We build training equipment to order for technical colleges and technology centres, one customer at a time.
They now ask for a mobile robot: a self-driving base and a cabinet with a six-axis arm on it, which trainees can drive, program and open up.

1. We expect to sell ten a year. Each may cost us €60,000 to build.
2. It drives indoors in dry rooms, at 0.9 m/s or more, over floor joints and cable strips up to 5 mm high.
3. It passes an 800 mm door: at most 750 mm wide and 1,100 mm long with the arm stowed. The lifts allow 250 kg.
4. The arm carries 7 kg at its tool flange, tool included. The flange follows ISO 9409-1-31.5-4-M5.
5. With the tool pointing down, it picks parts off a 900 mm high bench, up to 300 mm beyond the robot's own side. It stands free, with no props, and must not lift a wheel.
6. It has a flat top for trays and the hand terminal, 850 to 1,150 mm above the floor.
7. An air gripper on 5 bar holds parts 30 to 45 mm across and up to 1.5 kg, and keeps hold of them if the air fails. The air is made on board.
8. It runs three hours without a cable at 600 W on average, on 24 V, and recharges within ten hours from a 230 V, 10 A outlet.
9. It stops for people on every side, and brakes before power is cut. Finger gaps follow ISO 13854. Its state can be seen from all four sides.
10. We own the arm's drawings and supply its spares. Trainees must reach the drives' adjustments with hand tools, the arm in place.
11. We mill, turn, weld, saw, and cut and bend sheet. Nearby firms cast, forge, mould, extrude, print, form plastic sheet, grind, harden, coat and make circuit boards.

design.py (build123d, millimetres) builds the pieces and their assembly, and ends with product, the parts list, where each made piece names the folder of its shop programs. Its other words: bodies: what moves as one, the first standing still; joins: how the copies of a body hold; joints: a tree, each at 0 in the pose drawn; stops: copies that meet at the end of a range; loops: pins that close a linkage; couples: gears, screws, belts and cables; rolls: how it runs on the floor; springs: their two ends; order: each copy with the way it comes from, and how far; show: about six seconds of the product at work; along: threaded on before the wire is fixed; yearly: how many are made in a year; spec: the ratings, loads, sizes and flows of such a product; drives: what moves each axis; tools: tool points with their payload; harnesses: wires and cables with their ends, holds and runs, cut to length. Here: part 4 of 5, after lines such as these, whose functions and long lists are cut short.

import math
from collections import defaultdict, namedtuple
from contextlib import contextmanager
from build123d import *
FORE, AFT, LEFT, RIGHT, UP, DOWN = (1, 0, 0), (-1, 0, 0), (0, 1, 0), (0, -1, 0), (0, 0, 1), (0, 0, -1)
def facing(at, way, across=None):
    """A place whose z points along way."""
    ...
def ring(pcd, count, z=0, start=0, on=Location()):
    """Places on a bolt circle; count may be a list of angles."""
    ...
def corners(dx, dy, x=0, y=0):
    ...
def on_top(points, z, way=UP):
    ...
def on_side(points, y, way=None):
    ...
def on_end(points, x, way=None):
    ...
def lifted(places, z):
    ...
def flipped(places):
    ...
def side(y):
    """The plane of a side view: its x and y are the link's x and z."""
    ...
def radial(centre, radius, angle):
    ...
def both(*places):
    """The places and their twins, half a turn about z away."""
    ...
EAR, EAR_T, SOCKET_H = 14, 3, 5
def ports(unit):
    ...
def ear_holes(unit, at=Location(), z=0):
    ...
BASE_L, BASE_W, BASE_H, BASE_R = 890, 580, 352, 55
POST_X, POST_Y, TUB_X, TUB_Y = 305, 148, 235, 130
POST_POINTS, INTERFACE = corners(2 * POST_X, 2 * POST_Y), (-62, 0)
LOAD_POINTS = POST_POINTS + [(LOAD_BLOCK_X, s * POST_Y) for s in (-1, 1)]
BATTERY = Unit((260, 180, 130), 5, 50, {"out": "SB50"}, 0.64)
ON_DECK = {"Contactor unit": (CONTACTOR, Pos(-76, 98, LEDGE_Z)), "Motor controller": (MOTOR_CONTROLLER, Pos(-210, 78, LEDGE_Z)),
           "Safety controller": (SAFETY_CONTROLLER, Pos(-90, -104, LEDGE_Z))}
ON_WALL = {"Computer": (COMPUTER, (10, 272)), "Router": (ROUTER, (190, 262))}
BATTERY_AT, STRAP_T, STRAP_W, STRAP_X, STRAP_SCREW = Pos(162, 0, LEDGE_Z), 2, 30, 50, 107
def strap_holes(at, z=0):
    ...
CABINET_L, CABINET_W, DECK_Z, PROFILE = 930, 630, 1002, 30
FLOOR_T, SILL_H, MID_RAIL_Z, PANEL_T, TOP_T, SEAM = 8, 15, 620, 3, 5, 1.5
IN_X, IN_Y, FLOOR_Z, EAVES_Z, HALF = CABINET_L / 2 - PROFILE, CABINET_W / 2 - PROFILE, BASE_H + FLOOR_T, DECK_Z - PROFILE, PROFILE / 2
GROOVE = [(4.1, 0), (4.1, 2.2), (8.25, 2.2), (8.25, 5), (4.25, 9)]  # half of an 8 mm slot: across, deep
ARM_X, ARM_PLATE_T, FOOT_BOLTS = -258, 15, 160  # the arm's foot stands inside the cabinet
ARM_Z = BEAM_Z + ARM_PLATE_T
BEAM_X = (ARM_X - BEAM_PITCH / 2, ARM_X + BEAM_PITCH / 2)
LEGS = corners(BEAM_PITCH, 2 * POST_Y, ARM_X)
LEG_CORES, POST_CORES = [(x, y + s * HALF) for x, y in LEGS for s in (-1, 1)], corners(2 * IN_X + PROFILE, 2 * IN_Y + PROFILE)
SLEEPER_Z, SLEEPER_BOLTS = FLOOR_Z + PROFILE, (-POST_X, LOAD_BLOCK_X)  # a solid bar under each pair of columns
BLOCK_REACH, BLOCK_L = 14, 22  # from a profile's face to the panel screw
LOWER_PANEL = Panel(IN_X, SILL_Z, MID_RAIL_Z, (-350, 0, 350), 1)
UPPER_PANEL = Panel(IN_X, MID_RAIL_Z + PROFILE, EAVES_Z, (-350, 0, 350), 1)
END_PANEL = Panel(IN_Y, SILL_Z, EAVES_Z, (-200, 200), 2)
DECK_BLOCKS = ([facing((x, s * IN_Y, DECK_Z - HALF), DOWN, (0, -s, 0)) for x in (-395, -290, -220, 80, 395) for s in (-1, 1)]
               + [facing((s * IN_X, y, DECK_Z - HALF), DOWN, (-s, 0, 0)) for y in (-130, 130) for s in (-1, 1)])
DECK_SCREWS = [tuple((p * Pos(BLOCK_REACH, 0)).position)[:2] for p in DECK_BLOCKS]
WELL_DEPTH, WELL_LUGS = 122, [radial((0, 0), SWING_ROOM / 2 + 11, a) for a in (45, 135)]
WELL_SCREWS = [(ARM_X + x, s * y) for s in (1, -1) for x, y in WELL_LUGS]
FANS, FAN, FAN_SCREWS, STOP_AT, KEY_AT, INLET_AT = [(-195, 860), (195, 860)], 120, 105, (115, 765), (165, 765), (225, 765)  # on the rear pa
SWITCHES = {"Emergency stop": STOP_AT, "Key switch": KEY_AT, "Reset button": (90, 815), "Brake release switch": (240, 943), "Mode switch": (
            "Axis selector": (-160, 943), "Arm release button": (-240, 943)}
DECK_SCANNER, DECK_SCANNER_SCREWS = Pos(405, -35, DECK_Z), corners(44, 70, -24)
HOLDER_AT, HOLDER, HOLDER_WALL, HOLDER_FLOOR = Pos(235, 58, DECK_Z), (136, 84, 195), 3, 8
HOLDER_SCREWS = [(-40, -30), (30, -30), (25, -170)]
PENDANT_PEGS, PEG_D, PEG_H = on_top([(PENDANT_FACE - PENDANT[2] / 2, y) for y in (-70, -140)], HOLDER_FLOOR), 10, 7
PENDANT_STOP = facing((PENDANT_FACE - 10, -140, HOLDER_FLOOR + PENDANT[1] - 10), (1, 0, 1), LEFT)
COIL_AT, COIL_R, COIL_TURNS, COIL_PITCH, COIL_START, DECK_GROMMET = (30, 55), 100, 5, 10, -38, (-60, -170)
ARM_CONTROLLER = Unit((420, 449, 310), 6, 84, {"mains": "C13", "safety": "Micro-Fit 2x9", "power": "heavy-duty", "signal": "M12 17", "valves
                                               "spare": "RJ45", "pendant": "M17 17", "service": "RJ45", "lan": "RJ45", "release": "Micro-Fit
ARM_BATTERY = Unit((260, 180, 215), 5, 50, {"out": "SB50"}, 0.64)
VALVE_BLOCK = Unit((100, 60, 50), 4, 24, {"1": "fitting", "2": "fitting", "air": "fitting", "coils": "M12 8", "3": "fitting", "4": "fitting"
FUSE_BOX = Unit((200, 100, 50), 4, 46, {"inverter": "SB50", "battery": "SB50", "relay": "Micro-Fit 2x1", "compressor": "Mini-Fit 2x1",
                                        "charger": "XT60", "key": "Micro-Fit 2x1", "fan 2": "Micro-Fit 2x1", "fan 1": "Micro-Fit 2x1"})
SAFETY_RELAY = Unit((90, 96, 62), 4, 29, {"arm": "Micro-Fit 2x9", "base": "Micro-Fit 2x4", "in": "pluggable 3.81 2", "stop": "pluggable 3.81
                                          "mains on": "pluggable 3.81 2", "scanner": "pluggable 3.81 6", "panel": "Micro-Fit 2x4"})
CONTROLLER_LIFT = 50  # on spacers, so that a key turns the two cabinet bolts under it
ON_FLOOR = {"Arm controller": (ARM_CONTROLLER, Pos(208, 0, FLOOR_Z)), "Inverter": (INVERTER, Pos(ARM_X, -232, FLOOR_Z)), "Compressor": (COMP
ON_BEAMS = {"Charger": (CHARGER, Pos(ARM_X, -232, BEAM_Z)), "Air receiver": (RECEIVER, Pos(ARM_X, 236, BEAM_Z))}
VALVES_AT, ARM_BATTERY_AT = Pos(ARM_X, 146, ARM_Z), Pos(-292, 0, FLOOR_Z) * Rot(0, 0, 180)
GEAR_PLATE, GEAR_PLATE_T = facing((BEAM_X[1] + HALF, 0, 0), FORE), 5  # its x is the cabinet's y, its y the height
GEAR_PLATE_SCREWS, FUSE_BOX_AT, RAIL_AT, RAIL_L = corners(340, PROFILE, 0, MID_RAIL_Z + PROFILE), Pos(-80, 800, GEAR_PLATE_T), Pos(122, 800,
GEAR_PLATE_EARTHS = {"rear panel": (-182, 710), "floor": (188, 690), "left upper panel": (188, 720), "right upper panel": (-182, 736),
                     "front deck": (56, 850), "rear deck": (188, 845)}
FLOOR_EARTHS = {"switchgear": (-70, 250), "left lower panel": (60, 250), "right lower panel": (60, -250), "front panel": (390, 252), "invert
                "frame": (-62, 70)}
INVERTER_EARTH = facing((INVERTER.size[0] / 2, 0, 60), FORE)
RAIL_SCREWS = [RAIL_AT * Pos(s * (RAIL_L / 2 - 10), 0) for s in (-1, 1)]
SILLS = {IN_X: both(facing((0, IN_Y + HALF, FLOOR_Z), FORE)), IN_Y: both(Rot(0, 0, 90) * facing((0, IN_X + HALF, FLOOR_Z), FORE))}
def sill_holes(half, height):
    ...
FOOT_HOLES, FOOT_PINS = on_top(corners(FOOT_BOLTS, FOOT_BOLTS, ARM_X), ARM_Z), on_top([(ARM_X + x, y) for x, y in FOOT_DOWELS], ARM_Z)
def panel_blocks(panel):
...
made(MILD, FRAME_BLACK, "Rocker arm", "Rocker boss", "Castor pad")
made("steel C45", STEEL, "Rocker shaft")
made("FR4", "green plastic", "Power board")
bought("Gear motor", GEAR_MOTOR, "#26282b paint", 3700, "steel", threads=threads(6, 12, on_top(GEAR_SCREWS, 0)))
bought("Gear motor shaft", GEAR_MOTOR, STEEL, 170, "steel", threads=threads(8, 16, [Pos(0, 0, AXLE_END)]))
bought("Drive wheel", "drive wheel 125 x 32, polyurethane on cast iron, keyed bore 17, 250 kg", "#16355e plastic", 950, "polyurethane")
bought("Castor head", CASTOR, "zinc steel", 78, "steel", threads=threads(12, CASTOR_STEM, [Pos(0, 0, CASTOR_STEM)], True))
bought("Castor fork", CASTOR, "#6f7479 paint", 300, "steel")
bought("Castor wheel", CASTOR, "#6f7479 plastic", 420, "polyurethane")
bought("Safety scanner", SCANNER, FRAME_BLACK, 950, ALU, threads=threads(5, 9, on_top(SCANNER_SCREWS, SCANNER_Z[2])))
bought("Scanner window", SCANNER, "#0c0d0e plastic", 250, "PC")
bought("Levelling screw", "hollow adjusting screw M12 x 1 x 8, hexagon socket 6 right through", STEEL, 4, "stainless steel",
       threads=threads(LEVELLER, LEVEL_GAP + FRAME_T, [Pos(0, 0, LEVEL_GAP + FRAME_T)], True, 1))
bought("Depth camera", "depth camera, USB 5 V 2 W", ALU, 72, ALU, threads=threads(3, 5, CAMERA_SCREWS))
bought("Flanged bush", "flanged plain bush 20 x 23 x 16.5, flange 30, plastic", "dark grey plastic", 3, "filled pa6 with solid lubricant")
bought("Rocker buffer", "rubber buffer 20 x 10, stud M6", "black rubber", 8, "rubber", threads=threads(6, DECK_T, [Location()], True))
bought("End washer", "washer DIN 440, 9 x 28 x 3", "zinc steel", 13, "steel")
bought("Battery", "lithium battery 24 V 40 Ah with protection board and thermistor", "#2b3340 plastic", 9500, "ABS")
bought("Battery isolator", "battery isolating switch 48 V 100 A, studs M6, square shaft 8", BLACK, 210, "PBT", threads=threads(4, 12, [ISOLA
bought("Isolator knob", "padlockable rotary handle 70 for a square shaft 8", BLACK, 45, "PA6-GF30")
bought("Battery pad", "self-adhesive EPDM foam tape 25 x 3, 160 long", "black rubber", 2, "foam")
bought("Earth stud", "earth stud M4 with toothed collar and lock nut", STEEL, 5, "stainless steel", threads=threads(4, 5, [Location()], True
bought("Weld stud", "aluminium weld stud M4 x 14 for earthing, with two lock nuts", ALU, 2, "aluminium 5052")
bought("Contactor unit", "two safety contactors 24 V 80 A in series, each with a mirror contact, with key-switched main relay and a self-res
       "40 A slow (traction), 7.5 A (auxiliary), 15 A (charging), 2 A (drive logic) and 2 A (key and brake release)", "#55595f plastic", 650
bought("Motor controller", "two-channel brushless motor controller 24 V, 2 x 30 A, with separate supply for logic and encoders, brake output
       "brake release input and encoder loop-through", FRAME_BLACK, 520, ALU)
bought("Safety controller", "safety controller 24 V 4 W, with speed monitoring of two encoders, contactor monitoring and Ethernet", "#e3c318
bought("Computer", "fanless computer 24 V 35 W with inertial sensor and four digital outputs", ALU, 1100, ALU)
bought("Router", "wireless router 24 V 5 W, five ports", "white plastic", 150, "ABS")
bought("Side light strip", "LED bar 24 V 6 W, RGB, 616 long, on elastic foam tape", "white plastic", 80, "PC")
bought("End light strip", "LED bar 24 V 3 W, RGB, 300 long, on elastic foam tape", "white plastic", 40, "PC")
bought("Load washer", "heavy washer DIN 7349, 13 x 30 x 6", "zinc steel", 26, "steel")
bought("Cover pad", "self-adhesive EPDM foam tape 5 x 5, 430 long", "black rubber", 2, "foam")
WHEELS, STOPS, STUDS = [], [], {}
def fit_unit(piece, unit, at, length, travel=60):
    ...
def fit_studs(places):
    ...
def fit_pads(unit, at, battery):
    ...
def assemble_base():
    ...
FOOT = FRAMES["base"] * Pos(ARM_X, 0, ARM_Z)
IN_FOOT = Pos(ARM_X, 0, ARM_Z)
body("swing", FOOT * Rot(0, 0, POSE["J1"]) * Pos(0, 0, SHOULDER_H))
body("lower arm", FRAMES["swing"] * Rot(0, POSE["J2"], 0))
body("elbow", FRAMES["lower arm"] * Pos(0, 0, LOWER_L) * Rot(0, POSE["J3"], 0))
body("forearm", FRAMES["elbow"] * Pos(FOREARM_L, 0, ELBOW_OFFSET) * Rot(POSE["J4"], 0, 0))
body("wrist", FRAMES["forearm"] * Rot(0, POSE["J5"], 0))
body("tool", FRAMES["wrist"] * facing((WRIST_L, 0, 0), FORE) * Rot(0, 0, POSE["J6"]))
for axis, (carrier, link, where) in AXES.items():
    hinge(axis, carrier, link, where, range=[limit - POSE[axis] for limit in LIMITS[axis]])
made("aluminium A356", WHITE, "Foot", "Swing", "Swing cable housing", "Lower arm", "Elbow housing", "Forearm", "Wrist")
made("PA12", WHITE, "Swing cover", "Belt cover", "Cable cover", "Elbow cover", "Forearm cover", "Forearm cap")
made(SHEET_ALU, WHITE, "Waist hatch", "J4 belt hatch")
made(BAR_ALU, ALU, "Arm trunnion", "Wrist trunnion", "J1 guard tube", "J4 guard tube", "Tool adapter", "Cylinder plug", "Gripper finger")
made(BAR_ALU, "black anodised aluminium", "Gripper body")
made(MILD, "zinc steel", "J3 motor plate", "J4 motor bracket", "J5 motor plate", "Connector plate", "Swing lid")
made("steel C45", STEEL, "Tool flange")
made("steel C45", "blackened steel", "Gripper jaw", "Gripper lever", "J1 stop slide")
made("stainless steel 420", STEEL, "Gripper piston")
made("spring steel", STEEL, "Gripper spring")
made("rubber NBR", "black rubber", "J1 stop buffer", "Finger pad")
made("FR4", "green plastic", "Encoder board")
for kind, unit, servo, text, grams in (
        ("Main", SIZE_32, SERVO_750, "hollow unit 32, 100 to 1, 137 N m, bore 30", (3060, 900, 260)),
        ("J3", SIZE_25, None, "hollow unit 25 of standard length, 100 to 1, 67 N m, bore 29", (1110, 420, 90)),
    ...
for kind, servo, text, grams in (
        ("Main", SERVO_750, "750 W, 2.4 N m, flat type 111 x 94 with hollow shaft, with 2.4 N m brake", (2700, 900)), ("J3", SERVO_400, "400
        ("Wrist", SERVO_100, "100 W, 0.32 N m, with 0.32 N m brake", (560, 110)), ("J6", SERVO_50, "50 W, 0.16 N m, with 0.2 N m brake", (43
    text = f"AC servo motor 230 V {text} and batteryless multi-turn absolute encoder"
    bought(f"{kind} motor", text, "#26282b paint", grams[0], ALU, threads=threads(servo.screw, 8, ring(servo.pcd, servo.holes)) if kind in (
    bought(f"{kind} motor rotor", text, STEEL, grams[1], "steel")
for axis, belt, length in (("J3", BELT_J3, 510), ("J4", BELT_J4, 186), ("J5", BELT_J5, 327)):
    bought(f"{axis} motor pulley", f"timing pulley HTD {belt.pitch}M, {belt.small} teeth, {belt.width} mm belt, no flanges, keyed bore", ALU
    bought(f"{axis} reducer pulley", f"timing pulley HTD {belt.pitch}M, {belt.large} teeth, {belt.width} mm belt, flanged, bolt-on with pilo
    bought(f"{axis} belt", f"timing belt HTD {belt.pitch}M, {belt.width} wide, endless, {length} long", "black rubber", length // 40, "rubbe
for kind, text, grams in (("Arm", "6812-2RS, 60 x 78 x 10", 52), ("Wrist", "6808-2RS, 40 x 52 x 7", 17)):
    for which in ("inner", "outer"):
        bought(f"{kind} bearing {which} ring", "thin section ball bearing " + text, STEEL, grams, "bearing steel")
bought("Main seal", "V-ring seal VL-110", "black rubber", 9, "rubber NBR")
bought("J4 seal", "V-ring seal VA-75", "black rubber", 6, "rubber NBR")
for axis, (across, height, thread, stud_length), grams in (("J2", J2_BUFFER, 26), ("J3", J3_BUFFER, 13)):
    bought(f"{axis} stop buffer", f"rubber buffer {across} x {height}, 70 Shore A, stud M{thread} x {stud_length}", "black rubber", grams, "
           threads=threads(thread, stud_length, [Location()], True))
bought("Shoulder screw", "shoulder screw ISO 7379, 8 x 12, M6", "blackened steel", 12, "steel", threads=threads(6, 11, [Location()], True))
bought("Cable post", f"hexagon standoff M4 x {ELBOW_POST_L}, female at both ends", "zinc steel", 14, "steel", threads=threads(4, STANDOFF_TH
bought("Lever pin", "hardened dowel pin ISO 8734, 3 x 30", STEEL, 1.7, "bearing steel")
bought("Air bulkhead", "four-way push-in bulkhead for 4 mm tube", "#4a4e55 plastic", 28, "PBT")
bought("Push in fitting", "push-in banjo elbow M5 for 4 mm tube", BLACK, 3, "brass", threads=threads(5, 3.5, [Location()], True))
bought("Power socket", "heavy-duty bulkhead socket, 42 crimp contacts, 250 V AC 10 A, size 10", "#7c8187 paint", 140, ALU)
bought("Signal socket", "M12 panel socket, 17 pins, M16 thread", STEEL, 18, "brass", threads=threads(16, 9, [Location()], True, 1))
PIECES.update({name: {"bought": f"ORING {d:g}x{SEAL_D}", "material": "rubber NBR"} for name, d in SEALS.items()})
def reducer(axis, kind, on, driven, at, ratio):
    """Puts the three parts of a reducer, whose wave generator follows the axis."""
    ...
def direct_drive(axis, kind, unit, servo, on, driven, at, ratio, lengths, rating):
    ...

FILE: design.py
def belted_reducer(axis, unit, belt, on, driven, at, ratio, way):
    with group(f"{axis} reducer", FRAMES[on] * at, way, 50):
        reducer(axis, axis, on, driven, at, ratio)
        end = at * Pos(0, 0, -unit.depth - INPUT_STUB) * Rot(180, 0, 0)
        drive_in(f"{axis} reducer pulley", f"{axis} input", [end], 15)
        screws(3, 16 if axis == "J3" else 14, f"{axis} input", ring(unit.in_pcd, INPUT_HOLES, belt.width + 3, on=end), "Button")
        if axis == "J4":
            standoffs(5, J4_POST_L, on, [at * p for p in J4_POST_FEET])
    return end


def belted_motor(axis, kind, on, face, pulley_z, rating):
    hinge(f"{axis} rotor", on, f"{axis} rotor", face)
    by = step(put(f"{kind} motor", on, face) + put(f"{kind} motor rotor", f"{axis} rotor", face), FRAMES[on] * face, DOWN, 20)
    servo = SERVO_400 if kind == "J3" else SERVO_100
    screws(servo.screw, 10 if axis == "J3" else 8, on, ring(servo.pcd, servo.holes, PLATE_T, on=face), "Button")
    join("glue", drive_in(f"{axis} motor pulley", f"{axis} rotor", [face * Pos(0, 0, pulley_z)], 20), by[1])  # keyed, with retaining compound
    COUPLES.append({"follows": f"{axis} rotor", "drive": f"{axis} input", "between": [f"{axis} motor pulley-1", f"{axis} reducer pulley-1"], "belt": f"{axis} belt-1"})
    DRIVES.append({"joint": axis, "by": by, "brake": True, **rating})


def fit_bearing(kind, size, carrier, link, casting, y):
    """Pressed into the bare casting by its outer ring, flush with the face at y."""
    at = facing((0, y, 0), LEFT)
    rings = put(f"{kind} bearing inner ring", carrier, FRAMES[carrier].inverse() * FRAMES[link] * at) + put(f"{kind} bearing outer ring", link, at)
    join("press", step(rings, link, RIGHT, size.width + 5)[1:], casting)
    return rings[:1]


def fit_trunnion(kind, size, on, inner_ring, y, z=0):
    """It slides into its bearing, with retaining compound."""
    face = facing((0, y, z), RIGHT)
    join("glue", inner_ring, *fit(f"{kind} trunnion", on, face * Rot(0, 0, TRUNNION_START) * Rot(180, 0, 0), way=RIGHT, travel=50))
    screws(size.screw, 4 * size.screw - 4, on, trunnion_holes(size, face, size.screw))


def clip_on_post(name, d, length, on, foot):
    standoffs(4, length, on, [foot])
    fit_clip(name, d, on, foot * Pos(0, 0, length + 2) * Rot(180, 0, 0), DOWN)
    screws(4, 6, on, lifted([foot], length + 2), "Button")


def fit_cover(piece, on, rim, y, place=Location(), lug=COVER_LUG, kind="Cap"):
    fit(piece, on, place, way=LEFT if y > 0 else RIGHT, travel=30)
    screws(3, lug + 6, on, lifted(on_side(rim_points(rim), y), lug), kind)


REAR_PLATE = IN_FOOT * Location(Plane.YZ.offset(FOOT_REAR - CONNECTOR_T))  # its z points into the foot
ENCODER_BOARD_PLACE = REAR_PLATE * Pos(*ENCODER_BOARD_AT, CONNECTOR_T + 8)


def behind_foot(points, z=0):
    return lifted(flipped([REAR_PLATE * Pos(*p) for p in points]), z)


def assemble_arm():
    fit("Foot", "base", IN_FOOT)
    fit("J1 stop slide", "base", IN_FOOT * J1_UNIT * Rot(0, 0, J1_STOP.angle) * Pos(0, 0, -J1_STOP.depth))
    drive_in("Shoulder screw", "base", [IN_FOOT * p for p in SLIDE_THREADS], 25)
    first, second = (IN_FOOT * J1_UNIT * Rot(0, 0, J1_STOP.angle + s * SLIDE_HALF) for s in (-1, 1))
    join("glue", fit("J1 stop buffer", "base", first * Rot(180, 0, 0), second * Pos(0, 0, -J1_STOP.depth), travel=15), "Foot-1")
    direct_drive("J1", "Main", SIZE_32, SERVO_750, "base", "swing", IN_FOOT * J1_UNIT, -100, (16, 20), dict(rated=137, peak=333, speed=288))
    join("press", fit("Main seal", "base", IN_FOOT * J1_UNIT * Pos(0, 0, SIZE_32.out_z - PILOT)), "Main reducer housing-1")
    join("glue", fit("J1 guard tube", "swing", Pos(0, 0, SWING_FACE + PILOT), travel=150), "Main reducer output-1")
    with group("swing", "swing"):
        fit("Swing", "swing")
        drive_in("J2 stop buffer", "swing", J2_BUFFER_SEATS, 15)
        screws(10, 10, "swing", [facing((J1_STOP.radius, 0, SWING_FACE), DOWN)])  # its head meets the tooth of the J1 stop slide
    screws(8, 25, "swing", output_holes(SIZE_32, Pos(0, 0, SWING_FLOOR)))

    with group("lower arm", "swing", **path("swing", (0, -38, 0), (0, 0, 200))):
        inner_ring = fit_bearing("Arm", TRUNNION_L, "swing", "lower arm", *fit("Lower arm", "lower arm"), -BARREL_W)
        drive_in("J3 stop buffer", "lower arm", [CROTCH_BUFFER_SEAT], 15)
        direct_drive("J2", "Main", SIZE_32, SERVO_750, "lower arm", "swing", J2_UNIT, 100, (16, 20), dict(rated=137, peak=333, speed=240))
        join("press", fit("Main seal", "lower arm", J2_UNIT * Pos(0, 0, SIZE_32.out_z - PILOT), way=LEFT), "Main reducer housing-2")
    screws(8, 25, "swing", output_holes(SIZE_32, facing((0, CHEEK_WEB, 0), LEFT)))
    with group("cable housing", "swing", RIGHT):
        fit("Swing cable housing", "swing")
        standoffs(4, 40, "swing", on_side(SWING_POSTS[:1], -CHEEK_IN, LEFT))
        clip_on_post("cheek", 14, 40, "swing", *on_side(SWING_POSTS[1:], -HOUSING_PAD))
        join("press", dowels(6, 12, "swing", on_side(CHEEK_DOWELS, -CHEEK_IN - 6, LEFT)), "Swing cable housing-1")
    screws(6, 18, "swing", on_side(CHEEK_BOLTS, -HOUSING_PAD))
    fit_trunnion("Arm", TRUNNION_L, "swing", inner_ring, -HOUSING_PAD)

    with group("elbow housing", "lower arm", UP, 160):
        inner_ring = fit_bearing("Arm", TRUNNION_L, "lower arm", "elbow", *fit("Elbow housing", "elbow"), -ELBOW_BOSS)
        drive_in("J3 stop buffer", "elbow", [ELBOW_BUFFER_SEAT], 15)
        fit("Cable post", "elbow", *on_side([ELBOW_POST], -ELBOW_ROOM, LEFT), **path("elbow", (0, 25, 32), (100, 0, 0)))
        screws(4, 20, "elbow", on_side([ELBOW_POST], -ELBOW_W), "Button")
    end = belted_reducer("J3", SIZE_25, BELT_J3, "lower arm", "elbow", J3_UNIT, 100, DOWN)
    screws(4, 16, "lower arm", flipped(flange_holes(SIZE_25, J3_UNIT, 0)))
    screws(5, 18, "elbow", output_holes(SIZE_25, facing((0, ELBOW_BOSS - PILOT - 10, 0), RIGHT)), then=(-30, 0, 160))
    fit_trunnion("Arm", TRUNNION_L, "lower arm", inner_ring, -FORK_PAD, LOWER_L)
    clip_on_post("fork", 12, 30, "lower arm", *on_side([FORK_POST], -FORK_FLOOR))
    with group("J3 motor", "lower arm", LEFT, 135):
        fit("J3 motor plate", "lower arm", Location(side(FORK_OUT + PLATE_T)))
        face = Pos(J3_MOTOR[0], FORK_OUT, J3_MOTOR[1]) * Rot(0, -CROTCH_TILT, 0) * facing((0, 0, 0), LEFT)
        belted_motor("J3", "J3", "lower arm", face, end.position.Y - FORK_OUT + 0.4, dict(rated=67, peak=157, speed=300))
    screws(4, 10, "lower arm", on_side(J3_PLATE_SCREWS, FORK_OUT + PLATE_T), "Button")
    fit("J3 belt", "lower arm", facing(end.position, LEFT, (J3_MOTOR[0], 0, J3_MOTOR[1] - LOWER_L)), in_place="wound")  # endless: slid on with the plate loose

    end = belted_reducer("J4", SIZE_20, BELT_J4, "elbow", "forearm", J4_UNIT, -50, UP)
    screws(3, 14, "elbow", flange_holes(SIZE_20, J4_UNIT, SIZE_20.flange), "Button")
    join("press", fit("J4 seal", "elbow", J4_UNIT * Pos(0, 0, SIZE_20.out_z - PILOT + J4_SEAL_SUNK), way=FORE), "J4 reducer housing-1")
    with group("J4 motor", "elbow", AFT, 170):
        fit("J4 motor bracket", "elbow", J4_BRACKET)
        belted_motor("J4", "Wrist", "elbow", J4_BRACKET * J4_MOTOR, end.position.X - J4_BRACKET.position.X - BELT_J4.width - 3, dict(rated=18, peak=53, speed=400))
    screws(5, 10, "elbow", [J4_BRACKET * p for p in on_top(J4_POSTS, 0, DOWN)])
    fit("J4 belt", "elbow", facing(end.position, AFT, UP), in_place="wound")  # endless: held through the hatch while the motor's pulley slides into it
    join("glue", drive_in("J4 guard tube", "forearm", [facing((FOREARM_REAR + PILOT, 0, 0), FORE)], 60), "J4 reducer output-1")
    fit("Forearm", "forearm", way=FORE)
    screws(4, 16, "forearm", output_holes(SIZE_20, facing((FOREARM_WEB, 0, 0), FORE)))
    join("glue", fit("Forearm cap", "forearm", way=FORE, travel=130), "Forearm-1")  # bedded in sealant

    with group("wrist", "wrist", FORE, 110):
        inner_ring = fit_bearing("Wrist", TRUNNION_S, "forearm", "wrist", *fit("Wrist", "wrist"), -WRIST_W)
    end = belted_reducer("J5", SIZE_17, BELT_J5, "forearm", "wrist", J5_UNIT, 80, DOWN)
    screws(3, 12, "forearm", flipped(flange_holes(SIZE_17, J5_UNIT, 0)))
    screws(4, 14, "wrist", output_holes(SIZE_17, facing((0, WRIST_W - PILOT - 7, 0), RIGHT)), then=(100, 0, 0), travel=26)
    direct_drive("J6", "J6", SIZE_14, SERVO_50, "wrist", "tool", J6_UNIT, -50, (12, 10), dict(rated=5.4, peak=17, speed=600))
    fit_trunnion("Wrist", TRUNNION_S, "forearm", inner_ring, -FOREARM_PAD)
    floor, = on_side(FOREARM_POSTS[1:], -FOREARM_FLOOR)
    fit_clip("wrist", 4, "forearm", floor * Rot(0, 0, -90))
    screws(4, 8, "forearm", lifted([floor], 2), "Button")
    with group("J5 motor", "forearm", LEFT, 100):
        fit("J5 motor plate", "forearm", Location(side(FOREARM_OUT + PLATE_T)))
        belted_motor("J5", "Wrist", "forearm", *on_side([J5_MOTOR], FOREARM_OUT), end.position.Y - FOREARM_OUT, dict(rated=18, peak=43, speed=405))
        clip_on_post("forearm", 11, 55, "forearm", on_side(FOREARM_POSTS[:1], FOREARM_OUT, RIGHT)[0] * Rot(0, 0, -90))
    screws(3, 8, "forearm", on_side(J5_PLATE_SCREWS, FOREARM_OUT + PLATE_T), "Button")
    fit("J5 belt", "forearm", facing(end.position, LEFT, (J5_MOTOR[0], 0, J5_MOTOR[1])), in_place="wound")  # endless: slid on with the plate loose
    fit("Air bulkhead", "forearm", Pos(AIR_PAD[0], 0, AIR_PAD[1]))
    screws(3, 10, "forearm", ring(AIR_SCREWS, 2, 4, 90, Pos(AIR_PAD[0], 0, AIR_PAD[1])))
    fit("Tool flange", "tool")
    screws(SIZE_14.out_screw, 12, "tool", output_holes(SIZE_14, Pos(0, 0, -FLANGE_SUNK)))

    with group("connector plate", "base", AFT, 90):
        fit("Connector plate", "base", REAR_PLATE)
        drive_in("Power socket", "base", behind_foot([POWER_SOCKET]), 20)
        drive_in("Signal socket", "base", behind_foot([SIGNAL_SOCKET]), 20)
        drive_in("Air bulkhead", "base", behind_foot([FOOT_AIR]), 20)
        screws(3, 8, "base", behind_foot(POWER_SOCKET_SCREWS + FOOT_AIR_SCREWS, 4), "Button")
        fit_studs({"foot": behind_foot([FOOT_EARTH])[0]})
        standoffs(4, 80, "base", [REAR_PLATE * Pos(*FOOT_POST, CONNECTOR_T)])
        standoffs(3, 8, "base", [REAR_PLATE * Pos(*p, CONNECTOR_T) for p in ENCODER_POSTS])
        drive_in("Encoder board", "base", [ENCODER_BOARD_PLACE], 20)
        screws(3, 6, "base", [ENCODER_BOARD_PLACE * Pos(*p, 1.6) for p in ENCODER_BOARD_HOLES], "Button")
    screws(4, 10, "base", behind_foot(FOOT_PLATE_SCREWS))

    fit("Swing lid", "swing", **path("swing", (0, 0, 22), (170, 0, 0)))
    screws(4, 8, "swing", on_top(LID_SCREWS, TROUGH_TOP + LID_T), "Button")
    fit_cover("Swing cover", "swing", CHEEK_SCREWS, CHEEK_OUT, Location(), CHEEK_LUG, "Button")
    fit_cover("Swing cover", "swing", CHEEK_SCREWS, -CHEEK_OUT, Rot(0, 0, 180), CHEEK_LUG, "Button")
    fit_cover("Belt cover", "lower arm", GEAR_ARM_SCREWS, FORK_OUT)
    fit_cover("Cable cover", "lower arm", CABLE_ARM_SCREWS, -FORK_OUT)
    fit("Waist hatch", "lower arm", facing((WAIST_HATCH_X - HATCH_T, 0, 0), FORE), way=AFT, travel=20)
    screws(4, 8, "lower arm", on_end(WAIST_HATCH_SCREWS, WAIST_HATCH_X - HATCH_T), "Button")
    fit("J4 belt hatch", "elbow", Pos(0, 0, J4_HATCH_Z), travel=20)
    screws(4, 8, "elbow", on_top(J4_HATCH_SCREWS, J4_HATCH_Z + HATCH_T))
    fit("Elbow cover", "elbow", travel=70)
    screws(4, 30, "elbow", on_top(ELBOW_COVER_SCREWS, ELBOW_SEAM[1] + 23))
    fit_cover("Forearm cover", "forearm", FOREARM_SCREWS, FOREARM_OUT)
    fit_cover("Forearm cover", "forearm", FOREARM_SCREWS, -FOREARM_OUT, Rot(180, 0, 0))


GRIPPER, LOOPS = Pos(0, 0, ADAPTER_T), []
LEVER = facing((LEVER_X, 0, LEVER_Z), RIGHT)


def gripper_slide(name, moves, frame, way):
    body(moves, FRAMES["tool"] * frame)
    JOINTS.append({"name": name, "type": "slide", "on": "tool", "moves": moves, "at": point(moves, 0, 0, SLOT_Z), "axis": heading(moves, way), "range": [-STROKE, STROKE]})


gripper_slide("grip", "piston", GRIPPER, UP)
for number, half in enumerate(both(GRIPPER), 1):
    jaw, lever = f"jaw {number}", f"lever {number}"
    gripper_slide(jaw, jaw, half, FORE)
    hinge(lever, "tool", lever, half * LEVER, range=[-20, 20])
    for slotted, x, z, way in (("piston", LEVER_X - LEVER_ARM, LEVER_Z, FORE), (jaw, LEVER_X, LEVER_Z + LEVER_ARM, UP)):
        LOOPS.append({"between": [slotted, lever], "type": "slot", "at": point(jaw, x, 0, z), "axis": heading(jaw, LEFT), "along": heading(jaw, way)})
SPRINGS = [{"copy": f"Gripper spring-{k}", "from": ["piston", point("piston", *at, SPRING_SEAT - SPRING_L)], "to": ["tool", point("piston", *at, SPRING_SEAT)]}
           for k, at in enumerate(SPRINGS_AT, 1)]

def assemble_gripper():
    dowels(ISO_PIN, 20, "tool", [Pos(0, ISO_PCD / 2, -FLANGE_T)])  # shut in between the reducer and the gripper
    fit("Tool adapter", "tool")
    screws(5, 10, "tool", iso_holes(FLANGE_SCREW_Z))
    dowels(3, 8, "tool", [Pos(*GRIPPER_DOWEL, ADAPTER_T - 4)])
    with group("gripper", "tool"):
        case, = fit("Gripper body", "tool", GRIPPER)
        fit("Rod seal", "tool", GRIPPER * Pos(0, 0, BORE_END + DISC_T / 2), way=DOWN)
        fit("Gripper spring", "tool", *[GRIPPER * Pos(*at, SPRING_SEAT - SPRING_L) for at in SPRINGS_AT], way=DOWN)
        with group("piston", "tool", DOWN):
            fit("Gripper piston", "piston")
            fit("Piston seal", "piston", Pos(0, 0, PISTON_Z), way=DOWN)
        for k, half in enumerate(both(GRIPPER), 1):
            jaw = f"jaw {k}"
            with group(jaw, jaw, FORE, 40):  # jaw and lever slide in together
                fit("Gripper jaw", jaw, Pos(0, 0, SLOT_Z))
                fit("Gripper lever", f"lever {k}", half * LEVER * Pos(0, 0, -LEVER_T / 2), way=DOWN, travel=10)
        drive_in("Lever pin", "tool", [GRIPPER * p for p in lifted(LEVER_PIVOTS, -PIN_FLOOR)], 45)
        screws(4, PIN_SCREW_L, "tool", [GRIPPER * p for p in lifted(LEVER_PIVOTS, -PIN_SCREW_SUNK)], "Set")
        with group("plug", "tool", DOWN):
            fit("Cylinder plug", "tool", GRIPPER)
            fit("Plug seal", "tool", GRIPPER * Pos(0, 0, PILOT + DISC_T / 2), way=DOWN)
        for k in (1, 2):
            jaw, top = f"jaw {k}", SLOT_Z + JAW_H
            with group(f"finger {k}", jaw):
                finger, = fit("Gripper finger", jaw, Pos(0, 0, top) * Location(side(FINGER_W / 2)))
                join("glue", drive_in("Finger pad", jaw, [facing((FINGER_X[0], 0, top + FINGER_L - FINGER_PAD[0] / 2), AFT)], 5), finger)
            screws(3, 10, jaw, on_top(JAW_SCREWS[:2], top + FINGER_FOOT))
        drive_in("Push in fitting", "tool", [GRIPPER * p for p in PISTON_PORTS + BLOW_PORTS], 20)
    screws(4, 40, "tool", on_top(GRIPPER_SCREWS, ADAPTER_T + GRIPPER_L - GRIPPER_SUNK))
    DRIVES.append({"joint": "grip", "by": [case, "Gripper piston-1"], "rated": 510, "peak": 570, "speed": 50})  # the rod's side at 5 bar; each jaw gets half


# ---------------------------------------------------------------- cabinet assembly
PROFILE_ALU = "aluminium 6063-T6"
made(PROFILE_ALU, ALU, "Corner post", "Long top rail", "End top rail", "Mid rail", "Long sill", "End sill", "Cross beam", "Pedestal column")
made(BAR_ALU, ALU, "Floor plate", "Arm plate", "Pedestal sleeper")
made(SHEET_ALU, GREY, "Lower side panel", "Upper side panel", "Front panel", "Rear panel", "Front deck", "Rear deck")
made(SHEET_ALU, ALU, "Switchgear plate", "Arm battery strap")
made("PA12", BLACK, "Pendant holder", "Swing well")
DECK_SCANNER_KIND = "laser scanner 24 V 7 W, 275 degrees, watching the room before the cabinet at bench height"
PENDANT_KIND = "teach pendant 24 V 12 W with touch screen, joystick, three-position enabling switch and emergency stop"
bought("Corner connector", "three-way corner connector for quarter-round profile 30", "zinc steel", 32, "zinc")
bought("Corner cap", "clip-on cap for corner connector 30", "#9b9c9a plastic", 2, "PA6")
bought("Angle bracket", "cast angle bracket 28 x 28 for profile 30", ALU, 16, ALU)
bought("Slot nut", "T-slot nut for profile 30, slot 8, M6", "zinc steel", 9, "steel", threads=threads(6, 7, [Pos(0, 0, -0.6)]))
bought("Panel block", "clip-in panel block for slot 8, with nut M5", "grey plastic", 12, "PA6", threads=threads(5, PROFILE - PANEL_T - TOP_T, [Pos(BLOCK_REACH, 0, HALF - PANEL_T)]))
bought("Floor grommet", "rubber grommet for a 44 hole in 8 mm", "black rubber", 8, "rubber")
bought("Deck grommet", "rubber grommet for a 26 hole in 5 mm", "black rubber", 3, "rubber")
bought("Arm controller", "compact robot controller 230 V 1.5 kW: computer, six servo drives, brake outputs with a release input each, safety board with safe speed and zone monitoring, 24 V inputs and outputs", "#c9cbc8 paint", 28500, "steel")
bought("Arm battery", "lithium battery 24 V 80 Ah with protection board and thermistor", "#2b3340 plastic", 17500, "ABS")
bought("Controller spacer", "spacer sleeve 20 x 50 for M6", ALU, 38, ALU)
bought("Inverter", "sine inverter 24 V to 230 V, 1.5 kW, with residual current breaker", "#27579b paint", 4800, ALU, threads=threads(4, 7, [INVERTER_EARTH]))
bought("Charger", "battery charger 230 V to 24 V, two outputs of 12 A, with a contact that opens while mains is on", "#27579b paint", 1900, ALU)
bought("Compressor", "oil-free compressor 24 V 120 W, 6 bar, with pressure switch and rubber mounts", FRAME_BLACK, 3200, ALU)
bought("Air receiver", "air receiver 1.5 l, 10 bar, with safety valve and filter regulator", ALU, 1400, ALU)
bought("Valve block", "valve block 24 V 2 W, one bistable 5/2 valve behind a check valve, and two 3/2 valves", "#55595f plastic", 450, ALU)
bought("Fuse box", "fuse box 24 V with main relay, 70 A slow main fuse, and fuses of 15 A (charger), 7.5 A (compressor) and 2 A (the rest)", "#55595f plastic", 900, "PBT")
bought("Safety relay", "configurable two-channel safety relay 24 V 3 W, with monitored reset and delayed outputs, clips on a 35 mm rail", "#e3c318 plastic", 380, "PC")
bought("Mounting rail", "top-hat rail 35 x 7.5, 140 long", "zinc steel", 48, "steel")
bought("Fan", "axial fan 120 x 120 x 25, 24 V 4 W, with M4 inserts and wire finger guard", BLACK, 170, "PBT", threads=threads(4, 25, on_top(corners(FAN_SCREWS, FAN_SCREWS), 25)))
bought("Emergency stop", "emergency stop button 22 mm, two opening contacts, 24 V 2 A", "#c81420 plastic", 30, "PA6", threads=threads(22, 14, [Location()], True, 1))
bought("Key switch", "key switch 22 mm, two closing contacts, 24 V 2 A", STEEL, 45, "zinc", threads=threads(22, 14, [Location()], True, 1))
bought("Reset button", "push button 22 mm, one closing contact, 24 V 2 A", "#1f56b4 plastic", 22, "PA6", threads=threads(22, 14, [Location()], True, 1))
for switch_name, text, finish, grams in (
        ("Brake release switch", "guarded push button 22 mm with spring return, one closing and one positively opening contact", BLACK, 28),
        ("Mode switch", "key selector 22 mm, automatic or manual, one contact for each position, key free in both", STEEL, 45),
        ("Axis selector", "rotary switch 22 mm, one pole, six positions", BLACK, 30),
        ("Arm release button", "guarded push button 22 mm with spring return, one closing contact", "#e3c318 plastic", 24)):
    bought(switch_name, text + ", 24 V 2 A", finish, grams, "PA6", threads=threads(22, 14, [Location()], True, 1))
bought("Switch nut", "ring nut M22 x 1", BLACK, 2, "PA6", threads=threads(22, 6, [Pos(0, 0, 6)], pitch=1))
bought("Mains inlet", "appliance inlet C14, 250 V 10 A, fused, twin earth tab, rear mounting", BLACK, 14, "PA6", threads=threads(3, 4, on_top([(-20, 0), (20, 0)], -PANEL_T)))
bought("Deck scanner", DECK_SCANNER_KIND, "#e8c012 paint", 900, ALU, threads=threads(5, 9, on_top(DECK_SCANNER_SCREWS, 0, DOWN)))
bought("Deck scanner window", DECK_SCANNER_KIND, "#0c0d0e plastic", 250, "PC")
bought("Teach pendant", PENDANT_KIND, "#3a3c3f plastic", 980, "PC-ABS")
bought("Stop collar", PENDANT_KIND, "#e0a030 plastic", 8, "PA6")
bought("Pendant stop button", PENDANT_KIND, "#c81420 plastic", 14, "PA6")
PIECES["Threaded insert"] = {"bought": "INSERT M5x7"}
SIDE_FACES = both(Location(side(PANEL_T - CABINET_W / 2)))  # the panels' inner faces; their y is the height
FRONT_FACE, REAR_FACE = both(facing((CABINET_L / 2 - PANEL_T, 0, 0), FORE))
SWITCHGEAR_TIES = {name: ("Switchgear plate-1", GEAR_PLATE * Pos(y, 655, GEAR_PLATE_T) * Rot(0, 0, 90))
                   for name, y in (("battery", -70), ("inverter", -138), ("compressor", 135), ("base stop", 48))}
CABINET_TIES = {"earth": ("Arm plate-1", Pos(ARM_X, -166, ARM_Z)),
                **{name: (f"Pedestal column-{k}", facing((BEAM_X[0] - HALF, s * POST_Y, 470), AFT, UP)) for name, k, s in (("base key", 1, -1), ("foot earth", 2, 1))},
                **{name: ("Cross beam-2", facing((BEAM_X[1], y, MID_RAIL_Z), DOWN)) for name, y in (("arm power", 0), ("arm signals", 84), ("compressor 2", 232))},
                **{f"arm release {k}": (f"Pedestal column-{6 - 2 * k}", facing((x, POST_Y + PROFILE, 550), LEFT)) for k, x in enumerate(BEAM_X[::-1], 1)},
                "charging": ("Pedestal column-3", facing((BEAM_X[1] + HALF, -POST_Y, 540), FORE, (0, -1, 1)))}
WELL_TIES = {name: (f"Swing well-{1 + (angle < 0)}", facing((*radial((ARM_X, 0), 145, angle), DECK_Z - TOP_T - WELL_DEPTH), DOWN))
             for name, angle in (("fan 1", 90), ("fan 2", -90), ("key", -118), ("rear stop", -132), ("reset", -146))}
PANEL_TIES = {name: ("Rear panel-1", REAR_FACE * facing((x, 640, 0), DOWN, LEFT)) for name, x in (("wheel release", 268), ("arm release 3", -268))}
DECK_TIES = {"pendant": ("Front deck-1", facing((70, -52, DECK_Z), UP, (1, 1, 0))),
             "deck 1": ("Front deck-1", facing((220, -20, DECK_Z - TOP_T), DOWN)), "deck 2": ("Front deck-1", facing((110, 20, DECK_Z - TOP_T), DOWN, (1, -1, 0)))}


def slot_nuts(places, way, travel):
    """Slid in from the profile's open end, the farthest first."""
    for place in sorted(places, key=lambda p: p.position.dot(Vector(way))):
        fit("Slot nut", "base", facing(place.position, heading(place, UP), way), way=way, travel=travel)


def assemble_frame():
    rail_angles = [facing((x, y, MID_RAIL_Z), DOWN, (-x, 0, 0)) for x, y in corners(2 * IN_X, 2 * IN_Y + PROFILE)]
    beam_angles = [facing((x + HALF, s * IN_Y, MID_RAIL_Z + HALF), (0, -s, 0), FORE) for x in BEAM_X for s in (-1, 1)]
    on_rail, on_other = ([p * screw * Pos(0, 0, -ANGLE_T) for p in rail_angles + beam_angles] for screw in ANGLE_SCREWS)
    turns = [Pos(x, y) * Rot(0, 0, a) for (x, y), a in zip(corners(2 * IN_X, 2 * IN_Y), (180, 90, 270, 0))]
    fit("Floor plate", "base")
    fit("Floor grommet", "base", Pos(*INTERFACE, FLOOR_Z), travel=15)
    fit_studs({f"floor to {name}": Pos(*at, FLOOR_Z) for name, at in FLOOR_EARTHS.items()})
    fit("Corner post", "base", *turns)
    screws(6, 25, "base", on_top(POST_CORES, BASE_H, DOWN), "Countersunk")
    fit("Pedestal sleeper", "base", Pos(0, -POST_Y), Pos(0, POST_Y))
    fit("Pedestal column", "base", *on_top(LEGS, 0))
    screws(8, 55, "base", on_top(LEG_CORES, BASE_H, DOWN), "Countersunk")
    for piece, half in (("Long sill", IN_X), ("End sill", IN_Y)):
        fit(piece, "base", *SILLS[half], travel=620)
        screws(4, 12, "base", [sill * p for sill in SILLS[half] for p in sill_holes(half, SILL_H - GROOVE[-1][1])])
    slot_nuts(on_other[:4], UP, 400)
    for k, place in enumerate(both(facing((0, IN_Y + HALF, MID_RAIL_Z + HALF), FORE))):
        with group(f"mid rail {k + 1}", "base", (0, 1 - 2 * k, 0), 40):
            fit("Mid rail", "base", place)
            slot_nuts(on_rail[1 - k::2], FORE, 880)
    for k, x in enumerate(BEAM_X):
        with group(f"cross beam {k + 1}", "base"):
            fit("Cross beam", "base", facing((x, 0, MID_RAIL_Z + PROFILE), RIGHT))
            nuts = on_other[4 + 2 * k:6 + 2 * k] + [ear_holes(*entry)[k] for entry in ON_BEAMS.values()] + [GEAR_PLATE * Pos(*p) for p in GEAR_PLATE_SCREWS] * k
            slot_nuts(nuts, LEFT, 580)
    for angles, out in ((rail_angles[::2], (0, -60, 0)), (rail_angles[1::2], (0, 60, 0)), (beam_angles, (0, 0, 400))):
        drive_in("Angle bracket", "base", angles, 30, out)
        screws(6, 12, "base", [p * screw for p in angles for screw in ANGLE_SCREWS], "Button", out)
    with group("top frame", "base"):
        fit("Long top rail", "base", *both(facing((0, IN_Y, EAVES_Z), FORE)))
        fit("End top rail", "base", *both(facing((IN_X, 0, EAVES_Z), RIGHT)))
        tops = lifted(turns, EAVES_Z)
        connectors = fit("Corner connector", "base", *tops)
        screws(6, 16, "base", [top * p for top in tops for p in CONNECTOR_SCREWS[1:]], "Countersunk")
    screws(6, 16, "base", [top * CONNECTOR_SCREWS[0] for top in tops], "Countersunk")
    for cap, connector in zip(fit("Corner cap", "base", *tops), connectors):
        join("clamp", [cap], connector)  # it clips on; the barbs are left out


def assemble_cabinet():
    with group("cabinet frame", "base"):
        assemble_frame()
    screws(12, 35, "base", on_top([p for p in LOAD_POINTS if p[0] not in SLEEPER_BOLTS], FLOOR_Z))
    screws(12, 65, "base", on_top([p for p in LOAD_POINTS if p[0] in SLEEPER_BOLTS], SLEEPER_Z))
    with group("switchgear", "base", UP, 400):
        fit("Switchgear plate", "base", GEAR_PLATE)
        fit_tie_mounts(SWITCHGEAR_TIES)
        fit_studs({f"switchgear to {name}": GEAR_PLATE * Pos(*at, GEAR_PLATE_T) for name, at in GEAR_PLATE_EARTHS.items()})
        fit_unit("Fuse box", FUSE_BOX, GEAR_PLATE * FUSE_BOX_AT, 8)
        rail, = drive_in("Mounting rail", "base", [GEAR_PLATE * RAIL_AT], 20)
        screws(4, 6, "base", lifted([GEAR_PLATE * p for p in RAIL_SCREWS], 1), "Button")
        join("snap", drive_in("Safety relay", "base", [GEAR_PLATE * RAIL_AT], 20), rail)
    screws(6, 12, "base", [GEAR_PLATE * Pos(*p, GEAR_PLATE_T) for p in GEAR_PLATE_SCREWS])
    with group("cabinet battery", "base", **path("base", (0, 0, 20), (-330, 0, 0))):
        fit_pads(ARM_BATTERY, ARM_BATTERY_AT, *fit("Arm battery", "base", ARM_BATTERY_AT))
    for x in (STRAP_X, -STRAP_X):
        fit("Arm battery strap", "base", Pos(x, 0) * ARM_BATTERY_AT * Rot(0, 0, 90), **path("base", (0, 0, 20), (-330, 0, 0)))
    screws(5, 8, "base", strap_holes(ARM_BATTERY_AT, STRAP_T), then=(-330, 0, 0))
    fit("Controller spacer", "base", *ear_holes(*ON_FLOOR["Arm controller"]))
    for piece, (unit, at) in ON_FLOOR.items():
        lift = CONTROLLER_LIFT * (unit is ARM_CONTROLLER)
        fit(piece, "base", at * Pos(0, 0, lift), **path("base", (0, 0, 20), (0, at.position.Y, 0) if at.position.Y else (500, 0, 0)))
        screws(unit.screw, lift + 10, "base", ear_holes(unit, at, lift + EAR_T))
    STUDS["inverter"], = drive_in("Earth stud", "base", [ON_FLOOR["Inverter"][1] * INVERTER_EARTH], 10, (0, -120, 0))
    fit("Arm plate", "base")
    screws(8, 90, "base", on_top(LEG_CORES, ARM_Z))
    join("press", dowels(8, 20, "base", lifted(FOOT_PINS, -10)), "Arm plate-1")
    for piece, (unit, at) in ON_BEAMS.items():
        fit_unit(piece, unit, at, 10)
    fit_unit("Valve block", VALVE_BLOCK, VALVES_AT, 12)
    fit_tie_mounts(CABINET_TIES)


def fit_blocks(places):
    """Each snaps into the profile that its back lies on."""
    bars = [(f"{piece}-{k}", at) for piece in ("Corner post", "Long top rail", "End top rail", "Mid rail", "Long sill", "End sill") for k, at in enumerate(PLACES[piece], 1)]
    by_way = defaultdict(list)
    for name, place in zip(put("Panel block", "base", *places), places):
        inside = FRAMES["base"] * place * Pos(-HALF, 0)
        join("snap", [name], min(bars, key=lambda bar: math.hypot(*tuple((bar[1].inverse() * inside).position)[:2]))[0])
        by_way[tuple(heading(place, (8, 0, 0))), tuple(heading(place, (0, 0, -40 if place in DECK_BLOCKS else 40)))].append(name)
    for moves, names in by_way.items():
        step(names, **path("base", *moves))


def weld_stud(name, panel, at):
    """Shot on before the panel is coated."""
    STUDS[name], = join("weld", drive_in("Weld stud", "base", [at], 20), panel)


def close_cabinet():
    for k, half in enumerate(both(Location())):
        at, out = Pos(ARM_X, 0, DECK_Z - TOP_T) * half, 1 - 2 * k
        with group(f"swing well {k + 1}", "base", **path("base", (0, 110 * out, 0), (0, 0, 135), (0, 400 * out, 0))):
            well, = fit("Swing well", "base", at)
            join("press", drive_in("Threaded insert", "base", [at * p for p in on_top(WELL_LUGS, 0)], 10), well)  # knurled and melted in
    fit_tie_mounts(WELL_TIES)
    openings = [("Lower side panel", LOWER_PANEL, SIDE_FACES), ("Upper side panel", UPPER_PANEL, SIDE_FACES), ("Front panel", END_PANEL, [FRONT_FACE])]
    fit_blocks(DECK_BLOCKS + [face * p * Pos(0, 0, PANEL_T - HALF) for _, panel, faces in [*openings, ("", END_PANEL, [REAR_FACE])] for face in faces for p in panel_blocks(panel)])
    with group("rear panel", "base", AFT):
        fit("Rear panel", "base", REAR_FACE)
        for name, x in (("rear panel to inlet", 250), ("rear panel", 222)):
            weld_stud(name, "Rear panel-1", REAR_FACE * facing((x, 700, 0), DOWN))
        fit_tie_mounts(PANEL_TIES)
        drive_in("Fan", "base", [REAR_FACE * p for p in on_top(FANS, 0, DOWN)], 30)
        screws(4, 10, "base", [REAR_FACE * p for p in on_top(FAN_HOLES, PANEL_T)], "Button")
        fit("Mains inlet", "base", REAR_FACE * Pos(*INLET_AT, PANEL_T), way=FORE)
        screws(3, 8, "base", [REAR_FACE * p for p in on_top(INLET_HOLES, PANEL_T)], "Button")
        for piece, at in SWITCHES.items():
            drive_in(piece, "base", [REAR_FACE * Pos(*at, PANEL_T)], 45)
            drive_in("Switch nut", "base", [REAR_FACE * facing((*at, 0), DOWN)], 45)
    screws(5, 16, "base", [REAR_FACE * p for p in lifted(panel_screws(END_PANEL), PANEL_T)], "Button")
    with group("front deck", "base", **path("base", (0, 0, 20), (300, 0, 0))):
        fit("Front deck", "base", Pos(0, 0, DECK_Z - TOP_T))
        weld_stud("front deck", "Front deck-1", facing((-40, 90, DECK_Z - TOP_T), DOWN))
        fit("Deck grommet", "base", Pos(*DECK_GROMMET, DECK_Z), travel=15)
        step(put("Deck scanner", "base", DECK_SCANNER) + put("Deck scanner window", "base", DECK_SCANNER), "base")
        with group("pendant holder", "base"):
            holder, = fit("Pendant holder", "base", HOLDER_AT)
            join("press", drive_in("Threaded insert", "base", [HOLDER_AT * p for p in on_top(HOLDER_SCREWS, 0, DOWN)], 10), holder)  # knurled and melted in
        screws(5, 12, "base", DECK_FITTINGS, "Button")
        fit_tie_mounts(DECK_TIES)
    with group("rear deck", "base", **path("base", (0, 0, 22), (-220, 0, 0))):
        weld_stud("rear deck", *fit("Rear deck", "base", Pos(0, 0, DECK_Z - TOP_T)), facing((-280, 225, DECK_Z - TOP_T), DOWN))
    screws(5, 12, "base", on_top(WELL_SCREWS, DECK_Z), "Countersunk")
    screws(5, 16, "base", on_top(DECK_SCREWS, DECK_Z), "Countersunk")
    stop = HOLDER_AT * PENDANT_STOP
    pendant = step(put("Teach pendant", "base", HOLDER_AT) + put("Stop collar", "base", stop) + put("Pendant stop button", "base", stop * Pos(0, 0, 5)),
                   **path("base", (0, 0, PEG_H + 0.4), (0, -230, 0)))
    join("rests", pendant[:1], holder)
    studs = iter({"left lower panel": (20, 450), "right lower panel": (-20, 450), "left upper panel": (40, 780), "right upper panel": (-40, 780), "front panel": (235, 450)}.items())
    for piece, panel, faces in openings:
        for face, (name, at) in zip(faces[::-1], studs):
            with group(name, FRAMES["base"] * face, UP, 30):
                weld_stud(name, *fit(piece, "base", face), face * facing((*at, 0), DOWN))
        screws(5, 16, "base", [face * p for face in faces for p in lifted(panel_screws(panel), PANEL_T)], "Button")


assemble_base()
assemble_cabinet()
with group("arm", "base", UP, 330):
    assemble_arm()
for s in (-1, 1):
    screws(12, 35, "base", lifted(FOOT_HOLES[s > 0::2], FOOT_T), then=(0, 100 * s, 200))
assemble_gripper()
close_cabinet()
HARNESSES = []


# ---------------------------------------------------------------- wiring and air
# Free lengths of each harness, from end or hold to the next, in the order of its runs
FREE_LENGTHS = {
    "Tool hose 1": [520], "Tool hose 2": [545], "Tool hose 3": [510], "Tool hose 4": [510], "Compressor supply": [240, 165, 200],
    "Controller mains": [340], "Arm power": [65, 645], "Arm signals": [85, 495], "Valve coils": [430], "Compressor hose": [405],
    "Valve hose": [185], "Foot hose 1": [250], "Foot hose 2": [285], "Foot hose 3": [245], "Foot hose 4": [280], "Inlet earth": [85],
    "Panel earth": [230, 235], "Pendant": [3200, 770], "Left lower panel earth": [220], "Right lower panel earth": [220],
    "Left upper panel earth": [240], "Right upper panel earth": [240], "Front panel earth": [220], "Floor earth": [420], "Inverter earth": [100],
    "Foot earth": [140, 430], "Key switch": [230, 365], "Fan 1": [280, 430], "Fan 2": [280, 355], "Front deck earth": [260], "Rear deck earth": [320],
    "Arm": [90, 140, 135, 85, 155, 180, 340, 105, 265, 75, 210, 70, 90, 180, 330, 200, 200, 540, 65, 105, 120, 100, 75, 12, 72], "Encoder link": [45],
    "Traction supply": [180], "Board supply": [200], "Left motor": [280], "Left encoder": [240], "Left lights": [340],
    "End lights 1": [85], "Right motor": [305], "Right encoder": [325], "Right lights": [190], "End lights 2": [85], "Safety supply": [145],
    "Light signal": [395], "Wheel speeds": [300], "Computer supply": [270], "Router supply": [190, 165, 160],
    "Front scanner": [130, 220, 400], "Rear scanner": [205], "Motor bus": [450], "Camera": [245, 315], "Base network": [130],
    "Safety network": [530], "Arm battery": [225, 200], "Inverter supply": [190, 240], "Relay supply": [270], "Arm stop": [290],
    "Cabinet charging": [325], "Mains on": [515], "Charger mains": [190],
    "Rear stop": [210, 610], "Deck scanner": [195, 125, 305], "Front scans": [130, 220, 815, 140], "Rear scans": [235, 240, 145],
    "Base battery": [135, 90, 215, 140, 145], "Drive logic": [100], "Contactor coils": [250], "Frame earth": [270], "Base stop tail": [270], "Base stop": [210, 200],
    "Arm network tail": [680], "Arm network": [100], "Base charging tail": [250], "Base charging": [185, 515], "Base key tail": [270], "Base key": [525, 325, 230, 340],
    "Panel controls": [80, 600, 170, 245], "Arm brake release": [130, 265, 230, 345, 370],
}


def end(on, by, frame, at, out, row=None, **more):
    return {"on": on, "by": by, "at": point(frame, *at), "out": heading(frame, out), **({"row": heading(frame, row)} if row else {}), **more}


def tie(on, frame, at, along, **more):
    return {"tie": on, "at": point(frame, *at), "along": heading(frame, along), **more}


def via(frame, *points):
    return [point(frame, *p) for p in points]


def place_of(copy):
    piece, _, number = copy.rpartition("-")
    return PLACES[piece][int(number) - 1]


def plug(copy, by, mouth, **more):
    return end(copy, by, place_of(copy) * mouth, (0, 0, 0), UP, FORE, **more)


def harness(name, after, ends, runs, cover=None, **more):
    """Sets the free lengths into the runs, and takes the holds that they name; cover: one for all runs, or by the stop at which a run ends."""
    lengths = iter(FREE_LENGTHS.get(name, []))
    laid = [[item for stop in run[:-1] for item in ([stop, next(lengths, 0)] if isinstance(stop, str) else [stop])] + run[-1:] for run in runs]
    holds = {stop: HOLDS[stop] for run in runs for stop in run if isinstance(stop, str) and stop not in ends}
    covers = [cover.get(run[-1]) if isinstance(cover, dict) else cover for run in runs]
    HARNESSES.append({"name": name, "after": after, "ends": ends, "holds": holds, "runs": [{"via": run, "cover": c} if c else run for run, c in zip(laid, covers)], **more})


def cable(name, after, kind, a, b, *way):
    harness(name, after, {"a": a, "b": b}, [["a", *way, "b"]], cables=[{**kind, "from": "a", "to": "b"}])


CORE_COLOURS = ["brown", "blue", "black", "white", "grey", "pink", "red", "violet", "orange", "yellow"]

def cores(kind, d, nets, amps):
    colours = ["red", "black"] if len(nets) == 2 else CORE_COLOURS
    loads = amps if isinstance(amps, list) else [amps] * len(nets)
    return {"kind": kind, "d": d, "cores": [[net, str(k + 1), str(k + 1), "green-yellow" if net == "PE" else colours[k % len(colours)], loads[k]] for k, net in enumerate(nets)]}


def servo_nets(k):
    return [f"U{k}", f"V{k}", f"W{k}", "PE", f"BRAKE{k}+", f"BRAKE{k}-"]


def servo_amps(k):
    return [2.5 if k <= 3 else 0.7] * 3 + [0, 0.3, 0.3]


def servo_wires(k):
    """Three phases and earth, and the brake's pair."""
    sizes = ["AWG22" if k <= 3 else "AWG26"] * 4 + ["AWG26"] * 2
    power = zip(servo_nets(k), sizes, ("red", "white", "black", "green-yellow", "yellow", "brown"), servo_amps(k))
    return [[net, f"power.{6 * k - 5 + i}", f"m{k}.{i + 1}", f"{size} PTFE 600 V torsion {colour}", amps] for i, (net, size, colour, amps) in enumerate(power)]


def encoder_cable(k):
    """Each encoder has a data pair of its own, right through to its drive."""
    nets = zip((f"ENC{k}_A", f"ENC{k}_B", "+5V", "GND"), ("blue", "violet", "red", "black"), (0.02, 0.02, 0.1, 0.1))
    return {"kind": "2x2x0.08 screened twisted-pair torsion cable", "d": 3, "from": f"enc {(k + 2) // 3}", "to": f"e{k}",
            "cores": [[net, str(4 * ((k - 1) % 3) + i), str(i), colour, amps] for i, (net, colour, amps) in enumerate(nets, 1)]}


SERVOS = [("Main motor-1", SERVO_750), ("Main motor-2", SERVO_750), ("J3 motor-1", SERVO_400), ("Wrist motor-1", SERVO_100), ("Wrist motor-2", SERVO_100), ("J6 motor-1", SERVO_50)]
HOSE, ENCODER_LINES = {"kind": "PU hose 4 blue", "d": 4}, [f"ENC{k}_{line}" for k in range(1, 7) for line in "AB"] + ["+24V", "GND"]
HOLDS.update({"foot": tie("Standoff M4x80-1", FOOT, (-58, FOOT_POST[0], 15), FORE), "swing": tie("Standoff M4x40-1", "swing", (-12, -46, -140), RIGHT),
              "waist": tie("Lower arm-1", "lower arm", (-8, -38, 110), UP), "elbow": tie("Cable post-1", "elbow", (ELBOW_POST[0], -6, ELBOW_POST[1] + 11), LEFT)})
# The jacket of the last encoder cable ends at the wrist's clip, and its twisted pairs cross J5 by themselves
WRIST_CORES = [[net, f"jacket.{pin}", f"e6.{pin}", f"AWG28 PTFE torsion {colour}", amps] for net, _, pin, colour, amps in encoder_cable(6)["cores"]]
harness("Arm", "Tool flange-1",
        {"power": end("Connector plate-1", "heavy-duty", place_of("Power socket-1"), (0, 0, -14), DOWN, LEFT, drawn="Power socket-1", amps=10),
         **{f"enc {k}": {"board": "Encoder board-1", "ref": ref, "keyed": "housing colour and label"} for k, ref in ((1, "J1"), (2, "J3"))},
         "air in": plug("Air bulkhead-2", "fitting", facing((0, 0, -14), DOWN)), "air out": plug("Air bulkhead-1", "fitting", facing((0, 0, -14), DOWN)),
         "jacket": {"by": "strip", "at": point("forearm", -38, -46.5, 3), "along": heading("forearm", FORE), "body": "forearm"},
         **{f"{kind}{k}": plug(name, by, mouth, keyed="each branch reaches its own motor only", fitted_in_place=True)
            for k, (name, servo) in enumerate(SERVOS, 1) for kind, by, mouth in zip("me", ("Micro-Fit 2x3", "DF11 2x2"), servo_sockets(servo))}},
        [["power", "foot"], ["enc 1", "foot"], ["enc 2", "foot"], ["air in", "foot"], ["foot", "m1"], ["foot", "e1"],
         ["foot", *via(FOOT, (0, 0, 62), (0, 0, 150), (0, 0, 222)), "swing"],
         ["swing", *via("swing", (-3, -82, -136)), "cheek"],
         ["cheek", *via("swing", (0, -110, -30), (0, -76, 0)), *via("lower arm", (0, -50, 35)), "waist"],
         ["waist", "m2"], ["waist", *via("lower arm", (-10, -35, 140), (-15, 0, 145), (-10, 10, 110)), "e2"], ["waist", "m3"], ["waist", "e3"],
         ["waist", *via("lower arm", (-5, -58, 172), (-3, -86, 222)), "fork"],
         ["fork", *via("lower arm", (0, -100, 325), (0, -70, 350)), *via("elbow", (8, -38, 2), (50, -28, 8), (100, -38, 18)), "elbow"],
         *[["elbow", *via("elbow", (112, 30, 45), (70, 36, 70), (22, 26, 84)), motor] for motor in ("m4", "e4")],
         ["elbow", *via("elbow", (105, 34, 18), (40, 36, 2), (-15, 30, -2), (-38, 14, 20), (-15, 2, 41), (60, 0, 42), (135, 0, 42), (195, 0, 42)), "forearm"],
         ["forearm", "air out"], *[["forearm", *via("forearm", (-105, -25, 6), (-108, -56, -5)), motor] for motor in ("m5", "e5")],
         ["forearm", *via("forearm", (-98, -28, 4)), "wrist"],
         ["wrist", *via("forearm", (-20, -58, 0)), "m6"],
         ["wrist", "jacket"], ["jacket", *via("forearm", (-16, -60, 6)), "e6"]], {"e6": "twisted"},
        wires=[wire for k in range(1, 7) for wire in servo_wires(k)] + WRIST_CORES,
        cables=[encoder_cable(k) for k in range(1, 6)] + [{**encoder_cable(6), "to": "jacket"}] + [{**HOSE, "from": "air in", "to": "air out"} for _ in AIR_PORTS])
harness("Encoder link", "Encoder board-1", {"a": {"board": "Encoder board-1", "ref": "J2"}, "b": plug("Signal socket-1", "lead", facing((0, 0, -9), DOWN))}, [["a", "b"]], "twisted",
        wires=[[net, f"a.{k + 1}", f"b.{k + 1}", f"AWG26 PTFE {CORE_COLOURS[k % 10]}", 0.2] for k, net in enumerate(ENCODER_LINES)])
HOSE_LOOPS = [[(-125, 0, 140), (-20, 8, 180), (115, 20, 125), (145, 20, 65)], [(-125, 8, 135), (-20, -5, 165), (110, -20, 115), (143, -20, 62)],
              [(-118, -8, 140), (-10, -25, 180), (140, -50, 110), (165, -50, 40)], [(-112, 5, 125), (-10, -25, 145), (130, -70, 70), (163, -56, 5)]]
for hose, (outlet, loop) in enumerate(zip(AIR_PORTS, HOSE_LOOPS), 1):
    cable(f"Tool hose {hose}", "@gripper", HOSE, plug("Air bulkhead-1", "fitting", Pos(*outlet, AIR_MOUTH)), plug(f"Push in fitting-{hose}", "fitting", HOSE_MOUTH), *via("forearm", *loop))

UNITS = {"Battery": BATTERY, "Arm battery": ARM_BATTERY, "Valve block": VALVE_BLOCK, "Fuse box": FUSE_BOX, "Safety relay": SAFETY_RELAY,
         **{piece: unit for piece, (unit, _) in {**ON_DECK, **ON_WALL, **ON_FLOOR, **ON_BEAMS}.items()}}
LAN, USB, SUPPLY_HOSE = {"kind": "Cat6 slim patch cable", "d": 3.8}, {"kind": "USB cable", "d": 3.8, "amps": 0.5}, {"kind": "PU hose 6x4 blue", "d": 6}
SCANNER_CABLE = cores("6x0.25 cable", 5, ["+24V", "GND", "OSSD1", "OSSD2", "FIELD1", "FIELD2"], 0.3)
# From the relay, two contacts let the arm move and two the base, and two outputs tell the mode; to it come the pendant's two stop and two enabling contacts,
# the controller's two outputs for the arm being stowed, and the base's two for its wheels being still and the fields of its scanners clear.
ARM_STOP_CABLE = cores("18x0.14 cable", 7, [f"{loop}{k}{end}" for loop in ("ARM", "PENDANT", "ENABLE") for k in (1, 2) for end in "AB"]
                       + ["STOWED1", "STOWED2", "AUTO", "MANUAL", "GND", "GND"], 0.1)
PENDANT_CORD = cores("red 7x2x0.14 screened twisted-pair pendant cable", 8,
                     ["+24V", "GND", "TX+", "TX-", "RX+", "RX-"] + [f"{loop}{k}{end}" for loop in ("PENDANT", "ENABLE") for k in (1, 2) for end in "AB"], [0.5] * 2 + [0.1] * 12)
BASE_STOP_CABLE = cores("7x0.25 cable", 5.2, ["DRIVE1A", "DRIVE1B", "DRIVE2A", "DRIVE2B", "CLEAR1", "CLEAR2", "GND"], 0.1)
LIGHT_NETS, SIGNAL_NETS = ["LIGHT+", "RED", "GREEN", "BLUE"], ["RED_ON", "GREEN_ON", "BLUE_ON", "HORN_ON", "GND"]
MAINS_CABLE, CHARGE_CABLE = cores("3x1 mains cable", 7, ["L", "N", "PE"], [6.5, 6.5, 0]), cores("2x2.5 cable", 7.5, ["+24V", "GND"], 12)


def port(copy, name, **more):
    unit = UNITS[copy.rpartition("-")[0]]
    return plug(copy, unit.ports[name], ports(unit)[name], keyed="coding pin and label", **more)
